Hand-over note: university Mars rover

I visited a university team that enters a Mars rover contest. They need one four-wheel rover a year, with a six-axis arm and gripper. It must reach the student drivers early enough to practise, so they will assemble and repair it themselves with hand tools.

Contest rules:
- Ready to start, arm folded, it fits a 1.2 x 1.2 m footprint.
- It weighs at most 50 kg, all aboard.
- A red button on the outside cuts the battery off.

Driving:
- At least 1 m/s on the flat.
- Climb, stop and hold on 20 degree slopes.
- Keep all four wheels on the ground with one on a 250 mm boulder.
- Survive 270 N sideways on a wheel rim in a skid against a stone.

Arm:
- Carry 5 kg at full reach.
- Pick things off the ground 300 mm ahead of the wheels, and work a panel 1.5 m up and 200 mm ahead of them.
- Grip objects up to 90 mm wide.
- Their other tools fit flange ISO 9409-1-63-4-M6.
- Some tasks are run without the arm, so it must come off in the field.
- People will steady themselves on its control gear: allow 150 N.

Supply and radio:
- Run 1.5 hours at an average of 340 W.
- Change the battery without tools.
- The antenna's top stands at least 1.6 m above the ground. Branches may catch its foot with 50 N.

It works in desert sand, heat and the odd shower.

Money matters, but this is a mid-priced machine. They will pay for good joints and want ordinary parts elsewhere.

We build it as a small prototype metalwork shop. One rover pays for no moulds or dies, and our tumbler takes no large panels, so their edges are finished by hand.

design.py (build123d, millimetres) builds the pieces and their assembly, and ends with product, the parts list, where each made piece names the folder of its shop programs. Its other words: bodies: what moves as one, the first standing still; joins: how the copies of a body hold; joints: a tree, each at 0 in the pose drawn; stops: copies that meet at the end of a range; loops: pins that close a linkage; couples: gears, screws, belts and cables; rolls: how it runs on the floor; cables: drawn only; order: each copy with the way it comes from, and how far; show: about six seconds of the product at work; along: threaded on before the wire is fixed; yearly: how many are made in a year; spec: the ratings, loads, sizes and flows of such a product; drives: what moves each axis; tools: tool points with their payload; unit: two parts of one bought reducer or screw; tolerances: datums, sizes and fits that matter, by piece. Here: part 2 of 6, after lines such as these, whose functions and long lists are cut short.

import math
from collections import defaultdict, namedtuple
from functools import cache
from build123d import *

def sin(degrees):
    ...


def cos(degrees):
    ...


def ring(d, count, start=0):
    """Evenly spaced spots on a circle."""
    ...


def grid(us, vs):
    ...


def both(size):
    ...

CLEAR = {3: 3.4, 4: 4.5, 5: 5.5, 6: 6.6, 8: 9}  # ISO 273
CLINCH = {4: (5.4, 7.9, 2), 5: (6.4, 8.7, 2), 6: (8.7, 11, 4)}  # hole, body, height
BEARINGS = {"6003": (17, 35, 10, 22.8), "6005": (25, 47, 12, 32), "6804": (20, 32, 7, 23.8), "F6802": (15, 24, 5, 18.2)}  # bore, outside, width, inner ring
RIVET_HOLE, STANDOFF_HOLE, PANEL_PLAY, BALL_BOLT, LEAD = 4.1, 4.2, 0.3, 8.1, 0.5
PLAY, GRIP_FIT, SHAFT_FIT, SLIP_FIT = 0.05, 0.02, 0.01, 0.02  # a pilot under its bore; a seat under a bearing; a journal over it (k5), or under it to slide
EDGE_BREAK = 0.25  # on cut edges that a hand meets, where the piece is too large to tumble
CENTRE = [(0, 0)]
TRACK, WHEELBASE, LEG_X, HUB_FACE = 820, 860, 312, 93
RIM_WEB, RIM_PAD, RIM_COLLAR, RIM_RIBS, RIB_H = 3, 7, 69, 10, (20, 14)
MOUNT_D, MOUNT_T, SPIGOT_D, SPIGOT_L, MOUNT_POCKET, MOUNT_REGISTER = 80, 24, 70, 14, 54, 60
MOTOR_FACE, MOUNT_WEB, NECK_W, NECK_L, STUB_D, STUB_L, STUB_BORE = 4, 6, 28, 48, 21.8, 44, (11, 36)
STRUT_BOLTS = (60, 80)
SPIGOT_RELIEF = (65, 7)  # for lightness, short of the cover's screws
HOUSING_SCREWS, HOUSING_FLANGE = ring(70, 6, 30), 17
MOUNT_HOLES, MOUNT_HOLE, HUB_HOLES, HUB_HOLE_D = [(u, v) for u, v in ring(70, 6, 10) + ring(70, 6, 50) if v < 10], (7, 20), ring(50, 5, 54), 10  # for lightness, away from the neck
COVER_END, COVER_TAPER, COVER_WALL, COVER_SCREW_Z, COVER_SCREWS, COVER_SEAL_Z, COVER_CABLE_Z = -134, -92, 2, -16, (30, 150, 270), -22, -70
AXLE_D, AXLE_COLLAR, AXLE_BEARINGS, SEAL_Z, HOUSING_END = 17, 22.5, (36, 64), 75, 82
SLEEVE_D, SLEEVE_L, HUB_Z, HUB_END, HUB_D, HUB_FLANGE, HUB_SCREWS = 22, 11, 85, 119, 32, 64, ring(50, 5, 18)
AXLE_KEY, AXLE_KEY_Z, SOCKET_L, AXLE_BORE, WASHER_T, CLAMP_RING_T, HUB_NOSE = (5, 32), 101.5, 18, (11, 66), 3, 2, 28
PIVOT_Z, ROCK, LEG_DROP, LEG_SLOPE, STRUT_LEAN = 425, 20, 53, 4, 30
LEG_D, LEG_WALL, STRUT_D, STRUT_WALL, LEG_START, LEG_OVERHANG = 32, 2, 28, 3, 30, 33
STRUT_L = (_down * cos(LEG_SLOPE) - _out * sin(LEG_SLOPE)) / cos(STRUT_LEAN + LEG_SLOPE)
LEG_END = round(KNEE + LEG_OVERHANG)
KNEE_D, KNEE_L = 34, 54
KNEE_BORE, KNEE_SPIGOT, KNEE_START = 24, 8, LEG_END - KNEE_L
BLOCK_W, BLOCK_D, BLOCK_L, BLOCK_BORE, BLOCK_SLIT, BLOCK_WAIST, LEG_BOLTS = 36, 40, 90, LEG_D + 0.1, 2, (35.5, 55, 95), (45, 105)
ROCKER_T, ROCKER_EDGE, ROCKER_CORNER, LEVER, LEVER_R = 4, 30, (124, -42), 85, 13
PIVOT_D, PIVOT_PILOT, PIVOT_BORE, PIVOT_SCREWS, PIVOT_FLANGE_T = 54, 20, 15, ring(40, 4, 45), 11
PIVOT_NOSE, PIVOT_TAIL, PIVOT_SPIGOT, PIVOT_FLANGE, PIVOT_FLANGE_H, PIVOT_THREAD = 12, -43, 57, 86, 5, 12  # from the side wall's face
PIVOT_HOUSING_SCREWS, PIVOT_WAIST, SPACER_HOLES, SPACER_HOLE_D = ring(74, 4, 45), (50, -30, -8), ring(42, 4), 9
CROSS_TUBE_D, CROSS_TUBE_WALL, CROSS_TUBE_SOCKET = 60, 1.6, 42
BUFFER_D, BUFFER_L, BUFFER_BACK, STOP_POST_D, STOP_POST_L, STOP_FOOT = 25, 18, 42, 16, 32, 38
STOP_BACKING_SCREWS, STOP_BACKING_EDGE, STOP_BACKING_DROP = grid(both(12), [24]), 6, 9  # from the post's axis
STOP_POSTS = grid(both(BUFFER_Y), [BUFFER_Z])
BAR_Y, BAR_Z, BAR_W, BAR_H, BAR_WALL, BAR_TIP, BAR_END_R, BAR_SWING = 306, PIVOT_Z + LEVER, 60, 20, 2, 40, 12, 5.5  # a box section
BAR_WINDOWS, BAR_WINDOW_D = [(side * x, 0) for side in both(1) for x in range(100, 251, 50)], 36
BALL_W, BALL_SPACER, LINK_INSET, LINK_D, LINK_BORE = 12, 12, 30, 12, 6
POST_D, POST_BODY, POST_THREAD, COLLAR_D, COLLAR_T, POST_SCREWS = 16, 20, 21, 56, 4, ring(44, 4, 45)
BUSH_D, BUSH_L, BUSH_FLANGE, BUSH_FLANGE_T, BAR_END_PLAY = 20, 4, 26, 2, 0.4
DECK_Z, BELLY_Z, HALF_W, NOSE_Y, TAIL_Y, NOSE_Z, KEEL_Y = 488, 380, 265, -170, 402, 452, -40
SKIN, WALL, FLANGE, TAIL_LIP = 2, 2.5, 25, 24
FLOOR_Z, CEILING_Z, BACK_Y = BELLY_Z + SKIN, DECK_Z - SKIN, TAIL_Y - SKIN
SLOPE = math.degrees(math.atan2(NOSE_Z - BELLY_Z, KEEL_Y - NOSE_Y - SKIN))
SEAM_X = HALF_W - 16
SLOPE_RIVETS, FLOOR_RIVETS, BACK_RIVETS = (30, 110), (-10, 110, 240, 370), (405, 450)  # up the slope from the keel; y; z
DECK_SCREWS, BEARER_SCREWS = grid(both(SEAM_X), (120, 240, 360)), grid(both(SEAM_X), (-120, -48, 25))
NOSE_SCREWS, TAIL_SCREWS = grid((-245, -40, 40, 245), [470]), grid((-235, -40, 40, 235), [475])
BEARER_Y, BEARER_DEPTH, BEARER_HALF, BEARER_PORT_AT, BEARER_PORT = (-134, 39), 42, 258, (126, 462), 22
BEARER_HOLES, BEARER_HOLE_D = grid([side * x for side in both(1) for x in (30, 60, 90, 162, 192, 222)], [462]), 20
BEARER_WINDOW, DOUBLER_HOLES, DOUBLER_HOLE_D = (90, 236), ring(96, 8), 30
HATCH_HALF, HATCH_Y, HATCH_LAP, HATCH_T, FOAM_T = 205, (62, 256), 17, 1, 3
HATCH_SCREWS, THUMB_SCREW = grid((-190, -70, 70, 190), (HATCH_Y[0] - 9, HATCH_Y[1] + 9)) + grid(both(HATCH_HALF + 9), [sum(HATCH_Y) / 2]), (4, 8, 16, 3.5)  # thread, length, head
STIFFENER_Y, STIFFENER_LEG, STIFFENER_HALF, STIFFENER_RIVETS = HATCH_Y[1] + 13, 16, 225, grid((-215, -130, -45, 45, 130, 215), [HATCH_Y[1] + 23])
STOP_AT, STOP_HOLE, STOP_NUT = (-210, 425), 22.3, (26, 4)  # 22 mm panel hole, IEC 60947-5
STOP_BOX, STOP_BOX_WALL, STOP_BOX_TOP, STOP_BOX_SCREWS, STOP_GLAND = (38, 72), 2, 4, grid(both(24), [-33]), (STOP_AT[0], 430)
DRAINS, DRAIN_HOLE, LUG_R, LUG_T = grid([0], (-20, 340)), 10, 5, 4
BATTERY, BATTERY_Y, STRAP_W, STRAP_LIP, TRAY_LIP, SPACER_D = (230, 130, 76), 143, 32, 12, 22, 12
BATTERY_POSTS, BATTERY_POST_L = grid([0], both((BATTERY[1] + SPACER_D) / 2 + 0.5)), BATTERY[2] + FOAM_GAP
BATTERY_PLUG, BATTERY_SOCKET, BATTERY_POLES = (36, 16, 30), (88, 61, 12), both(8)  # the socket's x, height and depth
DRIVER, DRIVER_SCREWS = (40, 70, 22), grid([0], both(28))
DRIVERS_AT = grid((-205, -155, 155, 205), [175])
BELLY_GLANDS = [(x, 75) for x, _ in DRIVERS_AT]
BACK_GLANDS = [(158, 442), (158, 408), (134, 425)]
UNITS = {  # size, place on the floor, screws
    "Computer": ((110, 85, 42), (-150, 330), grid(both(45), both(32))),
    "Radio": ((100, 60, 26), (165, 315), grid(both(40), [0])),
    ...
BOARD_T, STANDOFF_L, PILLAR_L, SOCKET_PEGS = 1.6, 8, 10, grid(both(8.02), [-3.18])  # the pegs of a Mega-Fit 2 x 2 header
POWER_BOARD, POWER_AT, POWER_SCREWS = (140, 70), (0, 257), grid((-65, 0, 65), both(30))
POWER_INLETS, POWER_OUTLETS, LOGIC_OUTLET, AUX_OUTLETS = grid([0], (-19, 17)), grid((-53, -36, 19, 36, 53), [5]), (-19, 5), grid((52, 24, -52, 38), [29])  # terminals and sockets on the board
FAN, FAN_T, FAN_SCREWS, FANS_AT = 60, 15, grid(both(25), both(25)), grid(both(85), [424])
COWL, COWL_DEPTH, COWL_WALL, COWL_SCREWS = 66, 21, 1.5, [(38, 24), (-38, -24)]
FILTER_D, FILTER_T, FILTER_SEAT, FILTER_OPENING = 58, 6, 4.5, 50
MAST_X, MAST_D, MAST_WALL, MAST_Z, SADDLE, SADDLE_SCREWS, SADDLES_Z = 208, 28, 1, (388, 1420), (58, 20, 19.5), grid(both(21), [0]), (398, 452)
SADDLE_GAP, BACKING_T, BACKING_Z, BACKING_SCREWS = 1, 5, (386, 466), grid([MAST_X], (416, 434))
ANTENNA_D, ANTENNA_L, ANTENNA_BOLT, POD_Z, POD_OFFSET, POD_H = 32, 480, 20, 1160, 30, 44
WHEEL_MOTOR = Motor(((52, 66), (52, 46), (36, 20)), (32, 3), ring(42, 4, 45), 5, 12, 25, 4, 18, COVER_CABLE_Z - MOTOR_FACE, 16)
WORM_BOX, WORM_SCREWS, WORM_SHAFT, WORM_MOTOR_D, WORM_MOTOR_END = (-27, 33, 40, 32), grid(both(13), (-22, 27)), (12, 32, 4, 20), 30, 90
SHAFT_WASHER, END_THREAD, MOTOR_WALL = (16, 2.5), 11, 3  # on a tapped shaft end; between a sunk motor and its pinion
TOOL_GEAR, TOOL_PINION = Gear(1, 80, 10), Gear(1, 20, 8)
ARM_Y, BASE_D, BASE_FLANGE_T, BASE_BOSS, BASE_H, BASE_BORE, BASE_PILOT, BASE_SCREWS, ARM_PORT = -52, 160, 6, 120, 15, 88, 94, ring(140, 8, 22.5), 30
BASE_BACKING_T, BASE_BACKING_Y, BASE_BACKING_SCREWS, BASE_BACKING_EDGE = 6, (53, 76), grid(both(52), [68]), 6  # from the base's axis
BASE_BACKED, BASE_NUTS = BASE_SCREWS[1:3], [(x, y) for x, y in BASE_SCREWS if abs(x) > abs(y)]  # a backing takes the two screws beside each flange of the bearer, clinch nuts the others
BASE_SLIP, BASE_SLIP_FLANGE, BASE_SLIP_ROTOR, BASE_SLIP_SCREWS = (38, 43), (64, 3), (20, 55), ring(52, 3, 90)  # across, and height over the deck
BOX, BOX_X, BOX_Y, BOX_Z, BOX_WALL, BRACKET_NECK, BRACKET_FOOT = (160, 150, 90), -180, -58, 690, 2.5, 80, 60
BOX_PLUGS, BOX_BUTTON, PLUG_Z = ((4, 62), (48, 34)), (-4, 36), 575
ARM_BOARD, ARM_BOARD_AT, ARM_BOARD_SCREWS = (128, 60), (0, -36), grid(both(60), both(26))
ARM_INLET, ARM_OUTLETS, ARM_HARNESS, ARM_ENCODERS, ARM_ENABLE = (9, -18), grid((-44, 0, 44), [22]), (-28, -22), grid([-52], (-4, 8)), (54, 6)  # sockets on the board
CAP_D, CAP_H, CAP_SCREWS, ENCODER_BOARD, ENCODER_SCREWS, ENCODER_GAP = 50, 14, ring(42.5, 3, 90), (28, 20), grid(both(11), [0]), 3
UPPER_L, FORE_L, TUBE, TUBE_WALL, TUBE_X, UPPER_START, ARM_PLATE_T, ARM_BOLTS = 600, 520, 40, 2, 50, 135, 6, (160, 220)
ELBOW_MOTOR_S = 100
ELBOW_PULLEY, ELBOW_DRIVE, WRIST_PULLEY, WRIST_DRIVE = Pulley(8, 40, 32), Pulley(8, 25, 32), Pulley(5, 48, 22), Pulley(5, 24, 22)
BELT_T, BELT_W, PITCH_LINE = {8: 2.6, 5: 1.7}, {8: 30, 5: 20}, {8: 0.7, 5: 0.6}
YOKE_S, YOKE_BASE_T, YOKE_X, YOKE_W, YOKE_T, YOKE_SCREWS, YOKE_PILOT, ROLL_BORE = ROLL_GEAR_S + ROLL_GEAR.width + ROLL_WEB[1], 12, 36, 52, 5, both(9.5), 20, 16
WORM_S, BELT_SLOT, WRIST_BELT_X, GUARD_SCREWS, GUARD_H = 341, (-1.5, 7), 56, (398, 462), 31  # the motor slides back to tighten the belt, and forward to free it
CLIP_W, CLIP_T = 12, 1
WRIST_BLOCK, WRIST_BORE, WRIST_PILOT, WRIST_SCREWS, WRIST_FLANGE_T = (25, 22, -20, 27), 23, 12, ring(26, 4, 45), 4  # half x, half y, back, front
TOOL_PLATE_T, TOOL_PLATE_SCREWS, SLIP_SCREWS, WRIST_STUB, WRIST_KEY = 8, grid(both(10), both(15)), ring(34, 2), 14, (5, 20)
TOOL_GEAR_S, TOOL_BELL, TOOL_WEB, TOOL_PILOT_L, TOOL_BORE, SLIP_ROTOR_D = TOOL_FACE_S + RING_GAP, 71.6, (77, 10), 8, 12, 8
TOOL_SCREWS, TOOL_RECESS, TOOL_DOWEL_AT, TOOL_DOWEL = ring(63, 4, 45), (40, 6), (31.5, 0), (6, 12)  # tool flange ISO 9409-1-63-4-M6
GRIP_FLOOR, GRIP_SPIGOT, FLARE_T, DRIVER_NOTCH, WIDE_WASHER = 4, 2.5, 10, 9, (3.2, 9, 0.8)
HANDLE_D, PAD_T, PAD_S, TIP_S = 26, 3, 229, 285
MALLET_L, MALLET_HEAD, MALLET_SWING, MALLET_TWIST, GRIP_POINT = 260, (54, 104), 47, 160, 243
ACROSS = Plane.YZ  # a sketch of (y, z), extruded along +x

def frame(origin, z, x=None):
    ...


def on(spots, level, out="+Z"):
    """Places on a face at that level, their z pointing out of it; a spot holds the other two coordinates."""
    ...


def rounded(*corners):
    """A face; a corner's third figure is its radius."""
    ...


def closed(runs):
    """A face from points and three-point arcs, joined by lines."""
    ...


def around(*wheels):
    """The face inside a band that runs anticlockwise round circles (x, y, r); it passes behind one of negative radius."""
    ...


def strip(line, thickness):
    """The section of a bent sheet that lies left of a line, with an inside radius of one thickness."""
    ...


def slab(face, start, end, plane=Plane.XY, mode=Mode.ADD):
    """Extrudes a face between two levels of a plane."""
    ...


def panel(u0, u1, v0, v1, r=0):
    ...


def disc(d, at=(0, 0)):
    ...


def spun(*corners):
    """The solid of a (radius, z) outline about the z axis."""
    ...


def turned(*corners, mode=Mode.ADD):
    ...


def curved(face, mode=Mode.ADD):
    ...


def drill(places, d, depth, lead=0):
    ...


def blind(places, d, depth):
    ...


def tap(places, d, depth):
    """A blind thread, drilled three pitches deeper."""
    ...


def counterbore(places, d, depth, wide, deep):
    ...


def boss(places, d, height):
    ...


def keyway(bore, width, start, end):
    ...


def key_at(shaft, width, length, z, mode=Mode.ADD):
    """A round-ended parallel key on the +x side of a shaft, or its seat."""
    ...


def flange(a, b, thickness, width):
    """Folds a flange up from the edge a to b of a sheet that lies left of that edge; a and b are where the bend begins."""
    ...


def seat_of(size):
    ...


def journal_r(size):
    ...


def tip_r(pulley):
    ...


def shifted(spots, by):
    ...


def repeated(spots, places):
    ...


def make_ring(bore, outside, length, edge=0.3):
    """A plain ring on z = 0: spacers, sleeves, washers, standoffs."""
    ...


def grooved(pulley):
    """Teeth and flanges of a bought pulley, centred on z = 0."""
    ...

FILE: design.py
def make_wrist_pulley():
    half = WRIST_PULLEY.width / 2 + 1
    with BuildPart() as pulley:
        grooved(WRIST_PULLEY)
        for sign in both(1):
            turned((14, sign * half), (15, sign * 3.5), (tip_r(WRIST_PULLEY) - 6, sign * 3.5), (tip_r(WRIST_PULLEY) - 5, sign * half), mode=Mode.SUBTRACT)
        drill(on(CENTRE, half), WRIST_STUB + 0.02, 2 * half, LEAD)
        keyway(WRIST_STUB, WRIST_KEY[0], -half, half)
        drill(on(CENTRE, -tip_r(WRIST_PULLEY), "-X"), 4, tip_r(WRIST_PULLEY))
    return pulley.part


def make_wrist_drive_pulley():
    half = WRIST_DRIVE.width / 2 + 1
    with BuildPart() as pulley:
        grooved(WRIST_DRIVE)
        drill(on(CENTRE, half), WORM_SHAFT[0] + 0.02, 2 * half, LEAD)
        keyway(WORM_SHAFT[0], WORM_SHAFT[2], -half, half)
        drill(on(CENTRE, -tip_r(WRIST_DRIVE), "-X"), 4, tip_r(WRIST_DRIVE))
    return pulley.part


def make_belt(wheels, pitch):
    """In the (y, z) plane."""
    width = BELT_W[pitch]
    with BuildPart() as belt:  # without its teeth
        slab(around(*[(y, z, r + BELT_T[pitch]) for y, z, r in wheels]), -width / 2, width / 2, ACROSS)
        slab(around(*wheels), -width / 2, width / 2, ACROSS, Mode.SUBTRACT)
    return belt.part


def make_elbow_belt():
    # An open length, so that it is threaded in without opening the arm; its ends meet in the lock, and are drawn joined
    return make_belt([(0, ELBOW_MOTOR_S, tip_r(ELBOW_DRIVE)), (0, UPPER_L, tip_r(ELBOW_PULLEY))], 8)


def make_wrist_belt():
    return make_belt([(0, WORM_S, tip_r(WRIST_DRIVE)), (0, FORE_L, tip_r(WRIST_PULLEY))], 5)


def make_slip_ring():
    with BuildPart() as stator:
        turned((0, -3), (21, -3), (21, 0), (11, 0), (11, 26, LEAD), (4.03, 26), (4.03, 20), (6.03, 20), (6.03, 7.94), (0, 7.94))
        drill(on(SLIP_SCREWS, 0), CLEAR[3], 3)
    return stator.part


def make_slip_ring_rotor():
    with BuildPart() as rotor:
        turned((0, 7.97), (6, 7.97), (6, 19.97), (SLIP_ROTOR_D / 2, 19.97), (SLIP_ROTOR_D / 2, 38, LEAD), (0, 38))
    return rotor.part


HOSE_S = (WRIST_BLOCK[2] + 29, TOOL_GEAR_S + TOOL_GEAR.width - 4)


def make_slip_ring_hose():
    """Turns the rotor from the tool gear, and takes up any offset between them."""
    return make_ring(SLIP_ROTOR_D - 0.2, TOOL_BORE + 0.2, HOSE_S[1] - HOSE_S[0])


def make_base_slip_ring():
    (d, high), (wide, thick), r = BASE_SLIP, BASE_SLIP_FLANGE, BASE_SLIP_ROTOR[0] / 2 + 0.03
    with BuildPart() as stator:
        turned((0, 0), (wide / 2, 0), (wide / 2, thick), (d / 2, thick), (d / 2, high, 1), (r, high), (r, high - 6), (r + 3, high - 6), (r + 3, 8), (0, 8))
        drill(on(BASE_SLIP_SCREWS, thick), CLEAR[4], thick)
    return stator.part


def make_base_slip_ring_rotor():
    r, neck = BASE_SLIP_ROTOR[0] / 2, BASE_SLIP[1] - 6.03
    with BuildPart() as rotor:
        turned((0, 8.03), (r + 3, 8.03), (r + 3, neck), (r, neck), (r, BASE_SLIP_ROTOR[1], 1), (0, BASE_SLIP_ROTOR[1]))
    return rotor.part


TOOL_MATE = TOOL_RECESS[1]  # the flange's plug and socket meet at the recess's floor, so that its whole depth is free for a tool's spigot
SOCKET_COLLAR = (15, 3)  # let into that floor


def make_tool_socket():
    """Its face is z = 0; the contacts are not drawn."""
    r, collar, seat = TOOL_BORE / 2 + GRIP_FIT, SOCKET_COLLAR[0] / 2, -SOCKET_COLLAR[1]
    with BuildPart() as socket:
        turned((0, seat - 4), (r, seat - 4, 0.3), (r, seat), (collar, seat), (collar, 0, 0.3), (0, 0))
    return socket.part


def make_tool_plug():
    """Its face is z = 0; the lead leaves its head sideways."""
    r, seat = TOOL_BORE / 2 + GRIP_FIT, TOOL_MATE + GRIP_FLOOR
    with BuildPart() as plug:
        turned((0, 0), (r, 0, 0.3), (r, seat), (r + 1, seat), (r + 1, seat + 3.5, 0.3), (0, seat + 3.5))
    return plug.part


def make_coupler(sizes):
    """Plug and socket, mated."""
    r, length = sizes.d / 2, sizes.s[1] - sizes.s[0]
    with BuildPart() as coupler:
        turned((0, 0), (r - 2, 0), (r, 6), (r, length / 2, 0.4), (r - 1, length / 2), (r - 1, length / 2 + 1), (r, length / 2 + 1, 0.4), (r, length, 1), (0, length))
    return coupler.part


def make_coupler_clip(sizes):
    """A P-clip on the yoke plate's inner face, in the forearm's directions."""
    y, screw = sizes.at[1], sizes.screw[0]
    with BuildPart() as clip:
        slab(disc(sizes.d + 2 * CLIP_T - 0.1, sizes.at), *both(CLIP_W / 2))
        slab(panel(-YOKE_X, 2 * CLIP_T - YOKE_X, screw + math.copysign(5, screw - y), y), *both(CLIP_W / 2))
        slab(disc(sizes.d, sizes.at), *both(CLIP_W / 2), mode=Mode.SUBTRACT)
        drill(on([(screw, 0)], -YOKE_X, "-X"), CLEAR[4], 2 * CLIP_T)
    return clip.part


def make_unit(size, screws, fins=0):
    """A cased electrical unit standing on z = 0, tapped M3 from below."""
    x, y, z = size
    with BuildPart() as unit:
        slab(panel(-x / 2, x / 2, -y / 2, y / 2, 3), 0, z)
        if fins:
            with Locations((0, 0, z)), GridLocations(x / (fins + 1), 0, fins, 1):
                Box(x / (fins + 1) / 2, y - 14, 6, mode=Mode.SUBTRACT)
        drill(on(screws, 0, "-Z"), 3, 8)
    return unit.part


def make_battery():
    x, y, z = BATTERY
    with BuildPart() as battery:
        slab(panel(-y / 2, y / 2, 0, z, 3), -x / 2, x / 2, ACROSS)
        chamfer(battery.faces().filter_by(Axis.X).edges(), 1.5)
        slab(plug_nose(0), -BATTERY_SOCKET[2], 0, Plane(on([BATTERY_SOCKET[:2]], y / 2, "+Y")[0]), Mode.SUBTRACT)
    return battery.part


def plug_nose(more):
    x, y = (size / 2 - 2 + more for size in BATTERY_PLUG[:2])
    return panel(-x, x, -y, y, 2)


def make_battery_plug():
    """Held by its contacts' springs; its leads leave along +z."""
    wide, high, long = BATTERY_PLUG
    with BuildPart() as plug:
        slab(panel(-wide / 2, wide / 2, -high / 2, high / 2, 2), 0, long)
        slab(plug_nose(GRIP_FIT), 1 - BATTERY_SOCKET[2], 0)
    return plug.part


def make_fan():
    with BuildPart() as fan:
        slab(panel(-FAN / 2, FAN / 2, -FAN / 2, FAN / 2, 4), 0, FAN_T)
        drill(on(CENTRE, FAN_T), FAN - 3, FAN_T)
        slab(disc(26), 1, FAN_T)
        with Locations((0, 0, FAN_T / 2)), PolarLocations(20.5, 7):
            Box(18, 13, 1, rotation=(35, 0, 0))
        drill(on(FAN_SCREWS, FAN_T), 4.3, FAN_T)
    return fan.part


def make_stop_button():
    with BuildPart() as button:
        turned((0, -38), (10, -38), (10, -14), (11, -14), (11, 0), (14.5, 0), (14.5, 12, 1), (8, 12), (8, 26), (0, 26))
        curved(closed([(Vector(0, 26),), (Vector(17, 26),), (Vector(17, 34), Vector(11, 41), Vector(0, 44))]))
    return button.part


def make_push_button():
    with BuildPart() as button:
        turned((0, -20), (5.5, -20), (5.5, -10), (6, -10), (6, 0), (9, 0), (9, 2.5, 1), (5, 2.5), (5, 4, LEAD), (0, 4))
    return button.part


def make_arm_plug():
    """Panel socket with its mated right-angle plug; the lead leaves along +x."""
    drop = BOX_Z - BOX[1] / 2 - PLUG_Z
    with BuildPart() as plug:
        turned((0, -12), (10, -12), (10, 0), (14, 0), (14, 4), (12, 4), (12, 9), (15, 9, 1), (15, 24, 1), (12.5, 24), (12.5, drop + 12, 5), (0, drop + 12))
        boss(on([(0, drop)], 0, "+X"), 16, 18)
    return plug.part


HARNESS_PLUG_L, CAMERA_PLUG_L = 42, 36


def make_harness_plug():
    """Panel socket with its mated straight plug."""
    with BuildPart() as plug:
        turned((0, -12), (10, -12), (10, 0), (13, 0), (13, 3), (10, 3), (10, 7), (12, 7, 1), (12, 22, 1), (10, 22), (10, HARNESS_PLUG_L - 8), (6.5, HARNESS_PLUG_L), (0, HARNESS_PLUG_L))
    return plug.part


def make_camera_plug():
    """Screened panel socket with its mated push-pull plug, which stands out beyond the glands beside it."""
    with BuildPart() as plug:
        turned((0, -10), (6, -10), (6, 0), (8, 0), (8, 2), (5, 2), (5, 14), (5.5, 14), (5.5, CAMERA_PLUG_L - 6), (3, CAMERA_PLUG_L), (0, CAMERA_PLUG_L))
    return plug.part


def make_camera():
    """Looks along +z; its M12 x 1 nose screws into the mount."""
    with BuildPart() as camera:
        turned((0, -26), (7, -26, 1), (7, 0), (6, 0), (6, 10, LEAD), (4, 10), (3, 9), (0, 9))
    return camera.part


def make_antenna():
    """The radome stands free above the mast; only its spigot, with the coaxial socket, is in the tube."""
    plug = MAST_D / 2 - MAST_WALL - 0.1
    with BuildPart() as antenna:
        curved(rounded((0, -40), (plug, -40, 1), (plug, 0), (ANTENNA_D / 2, 0), (ANTENNA_D / 2, ANTENNA_L - 26), (30, ANTENNA_L - 22), (30, ANTENNA_L, 14), (0, ANTENNA_L)))
        drill(on([(0, -ANTENNA_BOLT)], MAST_D / 2, "+X"), CLEAR[4], MAST_D)
    return antenna.part


def make_mallet():
    """A dead-blow mallet; the grip point is the origin, the head lies at +z."""
    d, long = MALLET_HEAD
    with BuildPart() as mallet:
        curved(rounded((0, -16), (HANDLE_D / 2, -16, 6), (HANDLE_D / 2, MALLET_L - 48), (HANDLE_D / 2 + 5, MALLET_L - 18), (0, MALLET_L - 18)))
        head = rounded((0, -long / 2), (d / 2, -long / 2, 7), (d / 2, -18), (d / 2 - 2, -14), (d / 2 - 2, 14), (d / 2, 18), (d / 2, long / 2, 7), (0, long / 2))
        revolve(Pos(0, 0, MALLET_L) * Rot(0, 0, MALLET_TWIST + 90) * head, Axis((0, 0, MALLET_L), (cos(MALLET_TWIST), sin(MALLET_TWIST), 0)))
    return mallet.part


# ================================================================ chassis
def on_slope(up):
    """A (y, z) spot on the belly's sloping outer face, so far up from the keel."""
    return KEEL_Y - up * cos(SLOPE), BELLY_Z + up * sin(SLOPE)


def slope_rivets():
    return [frame((x, *on_slope(up)), (0, -sin(SLOPE), -cos(SLOPE))) for x in both(SEAM_X) for up in SLOPE_RIVETS]


SADDLE_HOLES = repeated(SADDLE_SCREWS, grid([MAST_X], SADDLES_Z))
UNIT_SCREWS = repeated(DRIVER_SCREWS, DRIVERS_AT) + [spot for _, place, screws in UNITS.values() for spot in shifted(screws, place)]


COWL_PLACES, STOP_PLACE = on(FANS_AT, BACK_Y, "+Y"), Pos(*STOP_AT, DECK_Z)


def lug_places():
    """Where the fan cowls and the stop box are screwed to the back wall."""
    return [cowl * screw for cowl in COWL_PLACES for screw in on(COWL_SCREWS, 0)] + on(shifted(STOP_BOX_SCREWS, (STOP_AT[0], DECK_Z)), BACK_Y, "+Y")


def skin_edges(skin):
    """The cut edges all round a folded skin of the chassis: its two sides and its two ends."""
    ends = skin.faces().filter_by(lambda face: math.isclose(face.area, 2 * HALF_W * SKIN, rel_tol=0.001))
    return (skin.faces().filter_by(Axis.X) + ends).edges()


def make_belly(edge_break=EDGE_BREAK):
    rim = CEILING_Z - SKIN
    with BuildPart() as belly:
        slab(strip([(NOSE_Y + SKIN, rim), (NOSE_Y + SKIN, NOSE_Z), (KEEL_Y, BELLY_Z), (BACK_Y, BELLY_Z), (BACK_Y, rim)], SKIN), -HALF_W, HALF_W, ACROSS)
        if edge_break:
            chamfer(skin_edges(belly), edge_break)
        drill(slope_rivets() + on(grid(both(SEAM_X), FLOOR_RIVETS), BELLY_Z, "-Z") + on(grid(both(SEAM_X), BACK_RIVETS), BACK_Y, "+Y"), RIVET_HOLE, SKIN)
        drill(on(NOSE_SCREWS, NOSE_Y + SKIN, "-Y") + on(TAIL_SCREWS, BACK_Y, "+Y") + lug_places(), CLINCH[4][0], SKIN)
        drill(on(SADDLE_HOLES + repeated(FAN_SCREWS, FANS_AT), BACK_Y, "+Y"), CLEAR[5], SKIN)
        drill(on(UNIT_SCREWS + shifted(POWER_SCREWS, POWER_AT), FLOOR_Z), CLEAR[3], SKIN)
        drill(on(shifted(BATTERY_POSTS, (0, BATTERY_Y)), FLOOR_Z), CLEAR[4], SKIN)
        drill(on([(0, BAR_Y)], FLOOR_Z), 8.2, SKIN)
        drill(on(BELLY_GLANDS, FLOOR_Z), 16 + PANEL_PLAY, SKIN)
        drill(on([*BACK_GLANDS, STOP_GLAND], BACK_Y, "+Y"), 12 + PANEL_PLAY, SKIN)
        drill(on(DRAINS, FLOOR_Z), DRAIN_HOLE, SKIN)
        drill(on(BACKING_SCREWS, BACK_Y, "+Y"), CLEAR[4], SKIN)
        drill(on(repeated(CENTRE + ring(20, 6) + ring(40, 12), FANS_AT), BACK_Y, "+Y"), 7, SKIN)  # fan grilles
    return belly.part


def make_fan_cowl():
    """Stands on the back wall at z = 0 and is open only downward, toward +y; a ledge presses the filter's rim to the wall."""
    half, w = COWL / 2, COWL_WALL
    with BuildPart() as cowl:
        slab(panel(*both(half), *both(half), 4), 0, COWL_DEPTH)
        slab(panel(*both(half - w), w - half, half + 4, 4 - w), FILTER_SEAT + w, COWL_DEPTH - w, mode=Mode.SUBTRACT)
        for x, y in COWL_SCREWS:
            slab(around((x, y, LUG_R), (math.copysign(half - 1, x), y, LUG_R)), 0, LUG_T)
        counterbore(on(CENTRE, 0, "-Z"), FILTER_OPENING, FILTER_SEAT + w, FILTER_D, FILTER_SEAT)
        drill(on(FAN_SCREWS, 0, "-Z"), 10, FILTER_SEAT)  # over the heads of the fan's screws
        drill(on(COWL_SCREWS, LUG_T), CLEAR[4], LUG_T)
    return cowl.part


def make_fan_filter():
    """Open-cell filter foam, 45 pores an inch; washed when the cowl is off."""
    with BuildPart() as pad:
        slab(disc(FILTER_D), 0, FILTER_T)
    return pad.part


def make_stop_box():
    """Carries the stop button behind the deck, 50 clear of the differential bar's sweep. It is open toward the back wall, and two ribs hold the button's nut."""
    half, high, w, (nut, nut_t) = STOP_BOX[0] / 2, STOP_BOX[1], STOP_BOX_WALL, STOP_NUT
    back, lip, notch = BACK_Y - STOP_AT[1], TAIL_Y + PANEL_PLAY - STOP_AT[1], TAIL_LIP + 1
    bow = lambda r, y: closed([(Vector(r, 0), Vector(0, r), Vector(-r, 0)), (Vector(-r, y),), (Vector(r, y),)])
    with BuildPart() as box:
        slab(bow(half, back), -high, 0)
        slab(around(*[(*screw, LUG_R) for screw in STOP_BOX_SCREWS]), -back - LUG_T, -back, Plane.XZ)
        slab(panel(*both(half), back, lip), -notch, 0, mode=Mode.SUBTRACT)
        slab(bow(half - w, lip + w), w - high, -STOP_BOX_TOP, mode=Mode.SUBTRACT)
        slab(panel(*both(half - w), back, 0), w - high, -notch - w, mode=Mode.SUBTRACT)
        for side in both(1):
            slab(panel(side * (nut + PANEL_PLAY) / 2, side * (half - 1), *both(3)), -STOP_BOX_TOP - nut_t, -STOP_BOX_TOP)
        drill(on(CENTRE, 0), STOP_HOLE, STOP_BOX_TOP)
        drill(on(CENTRE, -high, "-Z"), 3, w)  # drain
        drill(on(STOP_BOX_SCREWS, back, "-Y"), CLEAR[4], LUG_T)
    return box.part


def side_wall():
    """The wall on -x, drawn as (y, z) on its outer face, with four flanges folded inward."""
    bend, gap = 2 * WALL, 2
    inset = SKIN + bend
    top, bottom, back, front = CEILING_Z - bend, BELLY_Z + inset, BACK_Y - inset, NOSE_Y + 2 * SKIN + 0.5
    keel = KEEL_Y + inset * sin(SLOPE / 2) / cos(SLOPE / 2)
    slope = lambda up: (keel - up * cos(SLOPE), bottom + up * sin(SLOPE))
    rise = (keel - front) / cos(SLOPE)
    with BuildPart() as wall:
        slab(rounded(slope(rise), (keel, bottom), (back, bottom), (back, top), (front, top)), 0, WALL)
        for a, b in ((slope(rise - 2 * gap), slope(gap)), ((keel + gap, bottom), (back - gap, bottom)), ((back, bottom + gap), (back, top - gap)), ((back - gap, top), (front + 3 * gap, top))):
            flange(a, b, WALL, FLANGE)
        seam = HALF_W - SEAM_X
        drill([frame((*on_slope(up), seam), (-sin(SLOPE), -cos(SLOPE), 0)) for up in SLOPE_RIVETS], RIVET_HOLE, SKIN + WALL)
        drill(on(grid(FLOOR_RIVETS, [seam]), FLOOR_Z, "-Y") + on(grid(BACK_RIVETS, [seam]), BACK_Y - SKIN, "+X"), RIVET_HOLE, WALL)
        drill(on([(y, seam) for x, y in DECK_SCREWS if x > 0], CEILING_Z, "+Y"), CLINCH[4][0], WALL)
        drill(on([(y, seam) for x, y in BEARER_SCREWS if x > 0], CEILING_Z, "+Y"), CLEAR[4], WALL)
        drill(on([(0, PIVOT_Z)], WALL), PIVOT_SPIGOT + 0.3, WALL)
        drill(on(shifted(PIVOT_HOUSING_SCREWS, (0, PIVOT_Z)), WALL), CLINCH[5][0], WALL)
        drill(on(STOP_POSTS, WALL), CLEAR[8], WALL)
        drill(on(repeated(STOP_BACKING_SCREWS, STOP_POSTS), WALL), CLEAR[4], WALL)
    return wall.part


@cache
def make_right_wall():
    return side_wall()


def make_left_wall():
    with BuildPart() as wall:
        add(mirror(make_right_wall(), Plane.XY, mode=Mode.PRIVATE))
    return wall.part


def arm_holes(level, depth, base_hole, ring_hole):
    drill(on(shifted(BASE_SCREWS, (0, ARM_Y)), level), base_hole, depth)
    drill(on(shifted(BASE_SLIP_SCREWS, (0, ARM_Y)), level), ring_hole, depth)
    drill(on([(0, ARM_Y)], level), ARM_PORT, depth)


BASE_BACKING_PLACES = [Pos(0, ARM_Y, CEILING_Z - 2 * WALL - BASE_BACKING_T) * Rot(0, 0, turn) for turn in (0, 180)]


def make_bearer():
    top = CEILING_Z - WALL
    with BuildPart() as bearer:
        slab(strip([(BEARER_Y[1], top - BEARER_DEPTH), (BEARER_Y[1], top), (BEARER_Y[0], top), (BEARER_Y[0], top - BEARER_DEPTH)], WALL), -BEARER_HALF, BEARER_HALF, ACROSS)
        arm_holes(top, WALL, CLEAR[6], CLINCH[4][0])
        drill(on(shifted(BASE_NUTS, (0, ARM_Y)), top), CLINCH[6][0], WALL)
        drill([screw for place in BASE_BACKING_PLACES for screw in at(place, BASE_BACKING_SCREWS, BASE_BACKING_T + WALL)], CLEAR[4], WALL)
        drill(on(BEARER_SCREWS, top), CLINCH[4][0], WALL)
        drill(on([BEARER_PORT_AT], BEARER_Y[1], "+Y"), BEARER_PORT, WALL)
        drill(on(BEARER_HOLES, BEARER_Y[1], "+Y") + on(BEARER_HOLES, BEARER_Y[0], "-Y"), BEARER_HOLE_D, WALL)
        drill(on(shifted(DOUBLER_HOLES, (0, ARM_Y)), top), DOUBLER_HOLE_D, WALL)
        for side in both(1):
            slab(panel(*[side * x for x in BEARER_WINDOW], BEARER_Y[0] + 26, BEARER_Y[1] - 26, 20), top - WALL, top, mode=Mode.SUBTRACT)
    return bearer.part


def make_base_backing():
    """Lies under the bearer, and takes the pull of two of the arm base's screws out toward a flange."""
    (near, far), (x, y), edge = BASE_BACKING_Y, BASE_BACKING_SCREWS[1], BASE_BACKING_EDGE
    half = [(BASE_BACKED[0][0] + edge, near, 10), (x + edge, y - edge, 4), (x + edge, far, 4)]
    with BuildPart() as plate:
        slab(rounded(*half, *[(-u, v, r) for u, v, r in half[::-1]]), 0, BASE_BACKING_T)
        drill(on(BASE_BACKED, BASE_BACKING_T), 6, BASE_BACKING_T)
        drill(on(BASE_BACKING_SCREWS, BASE_BACKING_T), 4, BASE_BACKING_T)
    return plate.part


def make_doubler():
    with BuildPart() as doubler:
        slab(disc(BASE_D, (0, ARM_Y)), 0, WALL)
        arm_holes(WALL, WALL, CLEAR[6], CLEAR[4])
        drill(on(shifted(DOUBLER_HOLES, (0, ARM_Y)), WALL), DOUBLER_HOLE_D, WALL)
    return doubler.part


def hatch_face(lap):
    return panel(-HATCH_HALF - lap, HATCH_HALF + lap, HATCH_Y[0] - lap, HATCH_Y[1] + lap, 10 + lap / 3)

def make_deck(edge_break=EDGE_BREAK):
    with BuildPart() as deck:
        slab(strip([(TAIL_Y, DECK_Z - TAIL_LIP), (TAIL_Y, DECK_Z), (NOSE_Y, DECK_Z), (NOSE_Y, NOSE_Z)], SKIN), -HALF_W, HALF_W, ACROSS)
        slab(hatch_face(0), CEILING_Z, DECK_Z, mode=Mode.SUBTRACT)
        if edge_break:
            chamfer(skin_edges(deck) + [edge for face in deck.faces() for opening in face.inner_wires() for edge in opening.edges()], edge_break)
        arm_holes(DECK_Z, SKIN, CLEAR[6], CLEAR[4])
        drill(on(DECK_SCREWS + BEARER_SCREWS, DECK_Z) + on(NOSE_SCREWS, NOSE_Y, "-Y") + on(TAIL_SCREWS, TAIL_Y, "+Y"), CLEAR[4], SKIN)
        drill(on(HATCH_SCREWS, DECK_Z), CLINCH[4][0], SKIN)
        drill(on(shifted(POST_SCREWS, (0, BAR_Y)), DECK_Z), CLINCH[5][0], SKIN)
        drill(on([(0, BAR_Y)], DECK_Z), POST_BODY + PANEL_PLAY, SKIN)
        drill(on(STIFFENER_RIVETS, DECK_Z), RIVET_HOLE, SKIN)
    return deck.part


def make_deck_stiffener():
    """An angle under the hatch's rear edge, which the bar post's push puts in compression."""
    with BuildPart() as angle:
        slab(strip([(STIFFENER_Y + STIFFENER_LEG, CEILING_Z), (STIFFENER_Y, CEILING_Z), (STIFFENER_Y, CEILING_Z - STIFFENER_LEG)], WALL), *both(STIFFENER_HALF), ACROSS)
        drill(on(STIFFENER_RIVETS, CEILING_Z), RIVET_HOLE, WALL)
    return angle.part


def make_hatch(edge_break=EDGE_BREAK):
    with BuildPart() as hatch:
        slab(hatch_face(HATCH_LAP), 0, HATCH_T)
        if edge_break:
            chamfer(hatch.faces().filter_by(Axis.Z).edges(), edge_break)
        drill(on(HATCH_SCREWS, HATCH_T), CLEAR[4], HATCH_T)
    return hatch.part


def make_hatch_gasket():
    with BuildPart() as gasket:
        slab(hatch_face(HATCH_LAP - 0.5), 0, FOAM_T)
        slab(hatch_face(0.5), 0, FOAM_T, mode=Mode.SUBTRACT)
        drill(on(HATCH_SCREWS, FOAM_T), CLINCH[4][1] + 0.1, FOAM_T)
    return gasket.part


def make_cross_tube():
    half = HALF_W - WALL
    with BuildPart() as tube:
        turned((CROSS_TUBE_D / 2 - CROSS_TUBE_WALL, -half), (CROSS_TUBE_D / 2, -half), (CROSS_TUBE_D / 2, half), (CROSS_TUBE_D / 2 - CROSS_TUBE_WALL, half))
        drill(on(CENTRE, half) + on(CENTRE, -half, "-Z"), PIVOT_SPIGOT, CROSS_TUBE_SOCKET, 0.4)
    return tube.part


STRAP_END = BATTERY_POSTS[1][1] + SPACER_D / 2 + 1


def make_battery_tray():
    x, y, end = BATTERY[0] / 2 - 1.5, STRAP_END, STRAP_W / 2
    with BuildPart() as tray:
        slab(rounded((-x, -40), (-end, -40, 8), (-end, -y, 4), (end, -y, 4), (end, -40, 8), (x, -40), (x, 40), (end, 40, 8), (end, y, 4), (-end, y, 4), (-end, 40, 8), (-x, 40)), 0, SKIN)
        flange((x, -40), (x, 40), SKIN, TRAY_LIP)
        flange((-x, 40), (-x, -40), SKIN, TRAY_LIP)
        for side in both(1):
            slab(panel(side * 12, side * (x - 16), -28, 28, 8), 0, SKIN, mode=Mode.SUBTRACT)
        drill(on(BATTERY_POSTS, SKIN), CLEAR[4], SKIN)
    return tray.part


def tapped_post(length, thread):
    with BuildPart() as post:
        turned((0, 0), (SPACER_D / 2, 0, LEAD), (SPACER_D / 2, length, LEAD), (0, length))
        tap(on(CENTRE, length) + on(CENTRE, 0, "-Z"), thread, 10)
    return post.part


def make_battery_post():
    return tapped_post(BATTERY_POST_L, 4)


def make_battery_strap():
    """A channel across the battery; its flat ends lie on the posts."""
    x, lip = STRAP_W / 2, BATTERY[1] / 2 - 7
    with BuildPart() as strap:
        slab(panel(-x, x, -STRAP_END, STRAP_END, 4), 0, SKIN)
        flange((x, -lip), (x, lip), SKIN, STRAP_LIP)
        flange((-x, lip), (-x, -lip), SKIN, STRAP_LIP)
        drill(on(BATTERY_POSTS, SKIN), CLEAR[4], SKIN)
    return strap.part


def make_battery_pad():
    with BuildPart() as pad:
        slab(panel(-STRAP_W / 2, STRAP_W / 2, 5 - BATTERY[1] / 2, BATTERY[1] / 2 - 5, 3), 0, FOAM_T)
    return pad.part


def board(size, screws, d, pegs=()):
    with BuildPart() as laminate:
        slab(panel(-size[0] / 2, size[0] / 2, -size[1] / 2, size[1] / 2, 2), 0, BOARD_T)
        drill(on(screws, BOARD_T), d, BOARD_T)
        if pegs:
            drill(on(pegs, BOARD_T), 3, BOARD_T)
    return laminate.part


def make_power_board():
    return board(POWER_BOARD, POWER_SCREWS, 3.2, repeated([(v, -u) for u, v in SOCKET_PEGS], POWER_OUTLETS))


def make_arm_board():
    return board(ARM_BOARD, ARM_BOARD_SCREWS, 3.2, shifted(SOCKET_PEGS, ARM_INLET))


def make_encoder_board():
    return board(ENCODER_BOARD, ENCODER_SCREWS, 2.2)


def make_mast():
    length = MAST_Z[1] - MAST_Z[0]
    with BuildPart() as mast:
        turned((MAST_D / 2 - MAST_WALL, 0), (MAST_D / 2, 0), (MAST_D / 2, length), (MAST_D / 2 - MAST_WALL, length))
        drill(on([(0, length - ANTENNA_BOLT)], MAST_D / 2, "+X"), CLEAR[4], MAST_D)
    return mast.part


def make_mast_backing():
    """Spreads the mast's moment over the back wall; drawn as (x, z)."""
    with BuildPart() as plate:
        slab(panel(MAST_X - SADDLE[0] / 2, MAST_X + SADDLE[0] / 2, *BACKING_Z, 4), 0, BACKING_T)
        drill(on(SADDLE_HOLES, BACKING_T), 5, BACKING_T)
        drill(on(BACKING_SCREWS, BACKING_T), 4, BACKING_T)
    return plate.part


def make_mast_saddle():
    """Half a clamp; the pair stands open on the mast."""
    wide, high, deep = SADDLE
    with BuildPart() as saddle:
        slab(panel(-wide / 2, wide / 2, -high / 2, high / 2, 5), 0, deep)
        drill(on([(0, deep + SADDLE_GAP / 2)], high / 2, "+Y"), MAST_D, high)
        drill(on(SADDLE_SCREWS, deep), CLEAR[5], deep)
    return saddle.part


def make_camera_pod():
    """A slit collar on the mast; the camera looks along -y."""
    r = MAST_D / 2
    with BuildPart() as pod:
        slab(disc(MAST_D + 7), -9, 9)
        slab(panel(-6, 6, 0, r + 16, 2), -9, 9)
        slab(rounded((-POD_OFFSET - 14, -POD_H / 2, 12), (-r - 1, -POD_H / 2, 12), (-r - 1, POD_H / 2, 12), (-POD_OFFSET - 14, POD_H / 2, 12)), -10, 22, Plane.XZ)
        drill(on(CENTRE, POD_H), MAST_D, 2 * POD_H)
        slab(panel(-0.75, 0.75, 0, r + 16), -9, 9, mode=Mode.SUBTRACT)
        drill(on([(r + 10, 0)], 6, "+X"), CLEAR[4], 12)
        counterbore(on([(-POD_OFFSET, 0)], 10, "+Y"), 12 + PANEL_PLAY, 32, 16, 28)
    return pod.part


# ================================================================ rockers and differential
def along_leg(s, side=1):
    return side * s * cos(LEG_SLOPE), -LEG_DROP - s * sin(LEG_SLOPE)


ROCKER_BOLTS = [along_leg(s, side) for side in both(1) for s in LEG_BOLTS]


def make_rocker_plate():
    x, y = ROCKER_CORNER
    waist = (LEVER_R + 6, y + (x - LEVER_R - 6) * sin(ROCKER_EDGE) / cos(ROCKER_EDGE))
    half = [(x, y - 38, 10), (x, y, 10), (*waist, 20), (LEVER_R, LEVER + LEVER_R, LEVER_R - 1)]
    window = [(36, -40, 4), (92, -42, 4), (36, -10, 4)]
    with BuildPart() as plate:
        slab(rounded((0, y - 29, 60), *half, *[(-u, v, r) for u, v, r in half[::-1]]), 0, ROCKER_T)
        for side in both(1):
            slab(rounded(*[(side * u, v, r) for u, v, r in window]), 0, ROCKER_T, mode=Mode.SUBTRACT)
        drill(on([(0, -47)], ROCKER_T), 26, ROCKER_T)
        drill(on(CENTRE, ROCKER_T), PIVOT_PILOT, ROCKER_T)
        drill(on(PIVOT_SCREWS + ROCKER_BOLTS, ROCKER_T), CLEAR[6], ROCKER_T)
        drill(on([(0, LEVER)], ROCKER_T), BALL_BOLT, ROCKER_T)
    return plate.part


def make_rocker_spacer():
    with BuildPart() as spacer:
        turned((15, 0, LEAD), (PIVOT_D / 2, 0, LEAD), (PIVOT_D / 2, BLOCK_W, LEAD), (15, BLOCK_W, LEAD))
        drill(on(PIVOT_SCREWS, BLOCK_W), CLEAR[6], BLOCK_W)
        drill(on(SPACER_HOLES, BLOCK_W), SPACER_HOLE_D, BLOCK_W)
    return spacer.part


def make_tube_block():
    """A slit sleeve with two flats, so that the rocker's bolts close it on the leg."""
    end = LEG_START + BLOCK_L
    with BuildPart() as block:
        slab(disc(BLOCK_D), LEG_START, end)
        slab(panel(*both(BLOCK_W / 2), *both(BLOCK_D)), LEG_START, end, mode=Mode.INTERSECT)
        slab(disc(BLOCK_D + 2) - disc(BLOCK_WAIST[0]), *BLOCK_WAIST[1:], mode=Mode.SUBTRACT)
        drill(on(CENTRE, end), BLOCK_BORE, BLOCK_L, LEAD)
        slab(panel(*both(BLOCK_SLIT / 2), 0, BLOCK_D), LEG_START, end, mode=Mode.SUBTRACT)
        drill(on(grid([0], LEG_BOLTS), BLOCK_W / 2, "+X"), CLEAR[6], BLOCK_W)
    return block.part


def make_leg():
    with BuildPart() as leg:
        turned((LEG_D / 2 - LEG_WALL, LEG_START), (LEG_D / 2, LEG_START), (LEG_D / 2, KNEE_START), (LEG_D / 2 - LEG_WALL, KNEE_START))
        drill(on(grid([0], LEG_BOLTS), LEG_D / 2, "+X"), CLEAR[6], LEG_D)
    return leg.part


def make_knee():
    """The leg's thick-walled end, which takes the strut's weld; its spigot lines it up with the tube."""
    r, bore, spigot = KNEE_D / 2, KNEE_BORE / 2, LEG_D / 2 - LEG_WALL - 0.1
    with BuildPart() as knee:
        turned((bore, KNEE_START - KNEE_SPIGOT), (spigot, KNEE_START - KNEE_SPIGOT, LEAD), (spigot, KNEE_START), (r, KNEE_START, 1), (r, LEG_END, LEAD), (bore, LEG_END, LEAD))
    return knee.part


def make_strut():
    """Rises from the axle along z; its top is coped to the knee."""
    lean = STRUT_LEAN + LEG_SLOPE
    with BuildPart() as strut:
        turned((STRUT_D / 2 - STRUT_WALL, NECK_L), (STRUT_D / 2, NECK_L), (STRUT_D / 2, STRUT_L), (STRUT_D / 2 - STRUT_WALL, STRUT_L))
        with Locations(frame((0, 0, STRUT_L), (0, cos(lean), sin(lean)), (0, -sin(lean), cos(lean)))):
            Cylinder(KNEE_D / 2, 3 * KNEE_D, mode=Mode.SUBTRACT)
        drill(on(grid([0], STRUT_BOLTS), STRUT_D / 2, "+X"), CLEAR[5], STRUT_D)
    return strut.part


def make_pivot_housing():
    """z runs outboard from the side wall's face."""
    width, seat, r = BEARINGS["6005"][2], seat_of("6005") / 2, PIVOT_SPIGOT / 2 - 0.05
    with BuildPart() as housing:
        turned((seat, PIVOT_TAIL, LEAD), (r, PIVOT_TAIL, 1), (r, 0), (PIVOT_FLANGE / 2, 0, LEAD), (PIVOT_FLANGE / 2, PIVOT_FLANGE_H, LEAD), (r + 1, PIVOT_FLANGE_H), (r + 1, PIVOT_NOSE, LEAD),
               (seat, PIVOT_NOSE, LEAD), (seat, PIVOT_NOSE - width), (seat - 2, PIVOT_NOSE - width), (seat - 2, PIVOT_TAIL + width), (seat, PIVOT_TAIL + width))
        slab(disc(PIVOT_FLANGE) - disc(PIVOT_WAIST[0]), *PIVOT_WAIST[1:], mode=Mode.SUBTRACT)
        drill(on(PIVOT_HOUSING_SCREWS, PIVOT_FLANGE_H), CLEAR[5], PIVOT_FLANGE_H)
    return housing.part


PIVOT_FACE = LEG_X - BLOCK_W / 2 - ROCKER_T - HALF_W
PIVOT_SPACER_L = PIVOT_NOSE - PIVOT_TAIL - 2 * BEARINGS["6005"][2]


def make_pivot_shaft():
    """Its tail is threaded M25 x 1.5 for a KM 5 nut."""
    r, seat, end, back = BEARINGS["6005"][0] / 2, journal_r("6005"), PIVOT_TAIL - PIVOT_THREAD, PIVOT_FACE - PIVOT_FLANGE_T
    with BuildPart() as shaft:
        turned((PIVOT_BORE / 2, end), (r, end, 1.2), (r, PIVOT_TAIL - 1.5), (r - 1.2, PIVOT_TAIL - 1.5), (r - 1.2, PIVOT_TAIL + 1.5), (r, PIVOT_TAIL + 1.5), (seat, PIVOT_TAIL + 2.5), (seat, PIVOT_NOSE), (15.5, PIVOT_NOSE), (15.5, back),
               (PIVOT_D / 2, back, LEAD), (PIVOT_D / 2, PIVOT_FACE, LEAD), (PIVOT_PILOT / 2 - PLAY / 2, PIVOT_FACE), (PIVOT_PILOT / 2 - PLAY / 2, PIVOT_FACE + ROCKER_T, LEAD), (PIVOT_BORE / 2, PIVOT_FACE + ROCKER_T))
        drill(on(PIVOT_SCREWS, PIVOT_FACE), 6, PIVOT_FLANGE_T)
    return shaft.part


def make_pivot_spacer():
    return make_ring(25.2, 31, PIVOT_SPACER_L)


def make_stop_post():
    """Carries a buffer; its wide foot spreads the rocker's blow over the side wall."""
    r, seat = STOP_POST_D / 2, STOP_POST_L - BUFFER_L
    with BuildPart() as post:
        turned((0, 0), (STOP_FOOT / 2, 0, LEAD), (STOP_FOOT / 2, 3, LEAD), (r + 5, 4), (r + 2, 7), (r + 2, seat), (r, seat), (r, STOP_POST_L, LEAD), (0, STOP_POST_L))
        tap(on(CENTRE, 0, "-Z"), 8, 20)
    return post.part


def make_stop_backing():
    """Lies inside the side wall, and takes the stop post's moment out toward the wall's flanges."""
    left, right = ((*screw, STOP_BACKING_EDGE) for screw in STOP_BACKING_SCREWS)
    with BuildPart() as plate:
        slab(around(right, left, (0, -STOP_BACKING_DROP, right[0] + STOP_BACKING_EDGE)), 0, BACKING_T)
        drill(on(CENTRE, BACKING_T), CLEAR[8], BACKING_T)
        drill(on(STOP_BACKING_SCREWS, BACKING_T), 4, BACKING_T)
    return plate.part


def make_ball_spacer():
    return make_ring(BALL_BOLT, 12, BALL_SPACER)


BAR_SPACER = (BAR_H - BALL_W) / 2 - BAR_WALL


def make_bar_spacer():
    return make_ring(BALL_BOLT, 12, BAR_SPACER)


def make_link():
    length = BAR_Y - 2 * LINK_INSET
    with BuildPart() as link:
        turned((LINK_BORE / 2, 0), (LINK_D / 2, 0, LEAD), (LINK_D / 2, length, LEAD), (LINK_BORE / 2, length))
        tap(on(CENTRE, length) + on(CENTRE, 0, "-Z"), 8, 18)
    return link.part


def bar_outline():
    w, x = BAR_W / 2, LEG_X - BAR_TIP
    return around((LEG_X, 0, BAR_END_R), (x, w, 0), (-x, w, 0), (-LEG_X, 0, BAR_END_R), (-x, -w, 0), (x, -w, 0))


def make_differential_bar():
    """A box section; each pointed end is a fork, with its link's ball in the bar's mid-plane."""
    h = BAR_H / 2
    with BuildPart() as bar:
        slab(bar_outline(), -h, h)
        slab(panel(*both(BAR_W / 2), *both(h), 1), *both(LEG_X + BAR_END_R), ACROSS, Mode.INTERSECT)
        slab(panel(*both(BAR_W / 2 - BAR_WALL), *both(h - BAR_WALL)), *both(LEG_X + BAR_END_R), ACROSS, Mode.SUBTRACT)
        drill(on(CENTRE, h), BUSH_D, BAR_H)
        drill(on(grid(both(LEG_X), [0]), h), BALL_BOLT, BAR_H)
        drill(on(BAR_WINDOWS, h), BAR_WINDOW_D, BAR_H)
    return bar.part


POST_SHOULDER = BAR_Z - BAR_H / 2 - BUSH_FLANGE_T - FLOOR_Z
POST_H = POST_SHOULDER + BAR_H + 2 * BUSH_FLANGE_T + BAR_END_PLAY


def make_bar_post():
    """Stands on the belly and passes the deck, so that both sheets take the links' push in their own planes."""
    body, r = (POST_BODY - PLAY) / 2, POST_D / 2 - PLAY  # the bushes close by their own press fit
    with BuildPart() as post:
        turned((0, 0), (body, 0, LEAD), (body, POST_SHOULDER), (r, POST_SHOULDER), (r, POST_H, LEAD), (0, POST_H))
        tap(on(CENTRE, POST_H) + on(CENTRE, 0, "-Z"), 8, POST_THREAD)
    return post.part


def make_post_collar():
    with BuildPart() as collar:
        slab(disc(COLLAR_D), 0, COLLAR_T)
        drill(on(CENTRE, COLLAR_T), POST_BODY, COLLAR_T, LEAD)
        drill(on(POST_SCREWS, COLLAR_T), CLEAR[5], COLLAR_T)
    return collar.part


def make_bar_bush():
    with BuildPart() as bush:
        turned((POST_D / 2, BUSH_FLANGE_T, LEAD), (BUSH_FLANGE / 2, BUSH_FLANGE_T, 0.3), (BUSH_FLANGE / 2, 0), (BUSH_D / 2 + 0.02, 0), (BUSH_D / 2 + 0.02, -BUSH_L, 0.3), (POST_D / 2, -BUSH_L))
    return bush.part


def make_bar_washer():
    return make_ring(8.5, BUSH_FLANGE, WASHER_T)


# ================================================================ wheel drives
def cover_screws(r):
    return [frame((r * cos(a), r * sin(a), COVER_SCREW_Z), (cos(a), sin(a), 0)) for a in COVER_SCREWS]


def mount_outline(neck):
    r, w, blend = MOUNT_D / 2, NECK_W / 2, 9
    centre = Vector(w + blend, math.sqrt((r + blend) ** 2 - (w + blend) ** 2))
    touch = centre * (r / (r + blend))
    arc = (touch, centre + ((touch - centre).normalized() + Vector(-1, 0)).normalized() * blend, centre - Vector(blend, 0))
    left = tuple(Vector(-p.X, p.Y) for p in arc[::-1])
    return closed([(left[2], Vector(0, -r), touch), arc, (Vector(w, neck),), (Vector(-w, neck),), left])


def make_drive_mount():
    half = MOUNT_T / 2
    with BuildPart() as mount:
        slab(mount_outline(NECK_L), -half, half)
        turned((0, -half), (SPIGOT_D / 2, -half), (SPIGOT_D / 2, -half - SPIGOT_L, 1), (0, -half - SPIGOT_L))
        with Locations(*on(CENTRE, NECK_L, "+Y")):
            add(spun((0, 0), (STUB_D / 2, 0), (STUB_D / 2, STUB_L, LEAD), (0, STUB_L)))
        drill(on(CENTRE, -half - SPIGOT_L, "-Z"), *SPIGOT_RELIEF)
        drill(on(CENTRE, SPIGOT_RELIEF[1] - half - SPIGOT_L, "-Z"), MOUNT_POCKET, half + SPIGOT_L - SPIGOT_RELIEF[1] + MOTOR_FACE, LEAD)
        drill(on(CENTRE, half), MOUNT_REGISTER, half - MOTOR_FACE - MOUNT_WEB, LEAD)
        drill(on(CENTRE, half), WHEEL_MOTOR.pilot[0], MOUNT_T)
        drill(on(WHEEL_MOTOR.screws, MOTOR_FACE + MOUNT_WEB), CLEAR[5], MOUNT_WEB)
        tap(on(HOUSING_SCREWS, half), 4, 11)
        blind(on(MOUNT_HOLES, half), *MOUNT_HOLE)
        blind(on(CENTRE, NECK_L + STUB_L, "+Y"), *STUB_BORE)
        drill(on(grid([0], STRUT_BOLTS), half), CLEAR[5], MOUNT_T)
        tap(cover_screws(SPIGOT_D / 2), 3, 4.5)  # blind, so that none passes the O-ring by
    return mount.part


def make_bearing_housing():
    width, face, seat, pilot = BEARINGS["6003"][2], MOUNT_T / 2, seat_of("6003") / 2, MOUNT_REGISTER / 2 - PLAY / 2
    with BuildPart() as housing:
        turned((26, face - 1.7), (pilot, face - 1.7, LEAD), (pilot, face), (MOUNT_D / 2 - 0.5, face, 0.3), (MOUNT_D / 2 - 0.5, HOUSING_FLANGE, LEAD), (30, HOUSING_FLANGE), (21, 28), (21, HOUSING_END, 1),
               (seat, HOUSING_END, LEAD), (seat, AXLE_BEARINGS[1]), (seat - 2, AXLE_BEARINGS[1]), (seat - 2, AXLE_BEARINGS[0] + width), (seat, AXLE_BEARINGS[0] + width), (seat, 16, 1), (26, 16))
        drill(on(HOUSING_SCREWS, HOUSING_FLANGE), CLEAR[4], HOUSING_FLANGE - face)
    return housing.part


def make_axle():
    start, seat, r, socket = MOUNT_T / 2, journal_r("6003"), (AXLE_D - SLIP_FIT) / 2, WHEEL_MOTOR.shaft / 2
    with BuildPart() as axle:
        turned((socket, start, LEAD), (AXLE_COLLAR / 2, start, LEAD), (AXLE_COLLAR / 2, AXLE_BEARINGS[0], 0.3), (seat, AXLE_BEARINGS[0]), (seat, SEAL_Z - 1), (r, SEAL_Z),
               (r, HUB_END - 0.5, LEAD), (0, HUB_END - 0.5), (0, start + SOCKET_L), (socket, start + SOCKET_L))
        blind(on(CENTRE, start, "-Z"), *AXLE_BORE)
        drill(on([(0, start + SOCKET_L)], AXLE_COLLAR / 2, "+X"), 6, AXLE_COLLAR / 2)  # run-out for the broach
        keyway(WHEEL_MOTOR.shaft, WHEEL_MOTOR.drive, start, start + SOCKET_L)
        key_at(AXLE_D, *AXLE_KEY, AXLE_KEY_Z, Mode.SUBTRACT)
        tap(on(CENTRE, HUB_END - 0.5), 6, 15)
    return axle.part


def make_axle_spacer():
    return make_ring(AXLE_D + 0.1, SLEEVE_D, AXLE_BEARINGS[1] - AXLE_BEARINGS[0] - BEARINGS["6003"][2])


def make_sleeve():
    return make_ring(AXLE_D + PLAY, SLEEVE_D, SLEEVE_L, LEAD)


def make_end_washer():
    return make_ring(CLEAR[6], AXLE_COLLAR, WASHER_T)


def make_shaft_washer():
    bore, (d, thick) = CLEAR[4] / 2, SHAFT_WASHER
    with BuildPart() as washer:
        turned((bore, 0), (d / 2, 0, 0.3), (d / 2, thick, 0.3), (bore, thick))
    return washer.part


def make_hub():
    bore, pilot, seat = AXLE_D / 2 + PLAY / 2, HUB_D / 2, HUB_FACE + RIM_PAD + CLAMP_RING_T
    with BuildPart() as hub:
        turned((bore, HUB_Z, LEAD), (HUB_FLANGE / 2, HUB_Z, LEAD), (HUB_FLANGE / 2, HUB_FACE, LEAD), (pilot, HUB_FACE), (pilot, seat), (HUB_NOSE / 2, seat + 2), (HUB_NOSE / 2, HUB_END, 1), (bore, HUB_END, LEAD))
        keyway(AXLE_D, AXLE_KEY[0], HUB_Z, HUB_END)
        drill(on(HUB_SCREWS, HUB_FACE), 5, HUB_FACE - HUB_Z)
        drill(on(HUB_HOLES, HUB_FACE), HUB_HOLE_D, HUB_FACE - HUB_Z)
    return hub.part
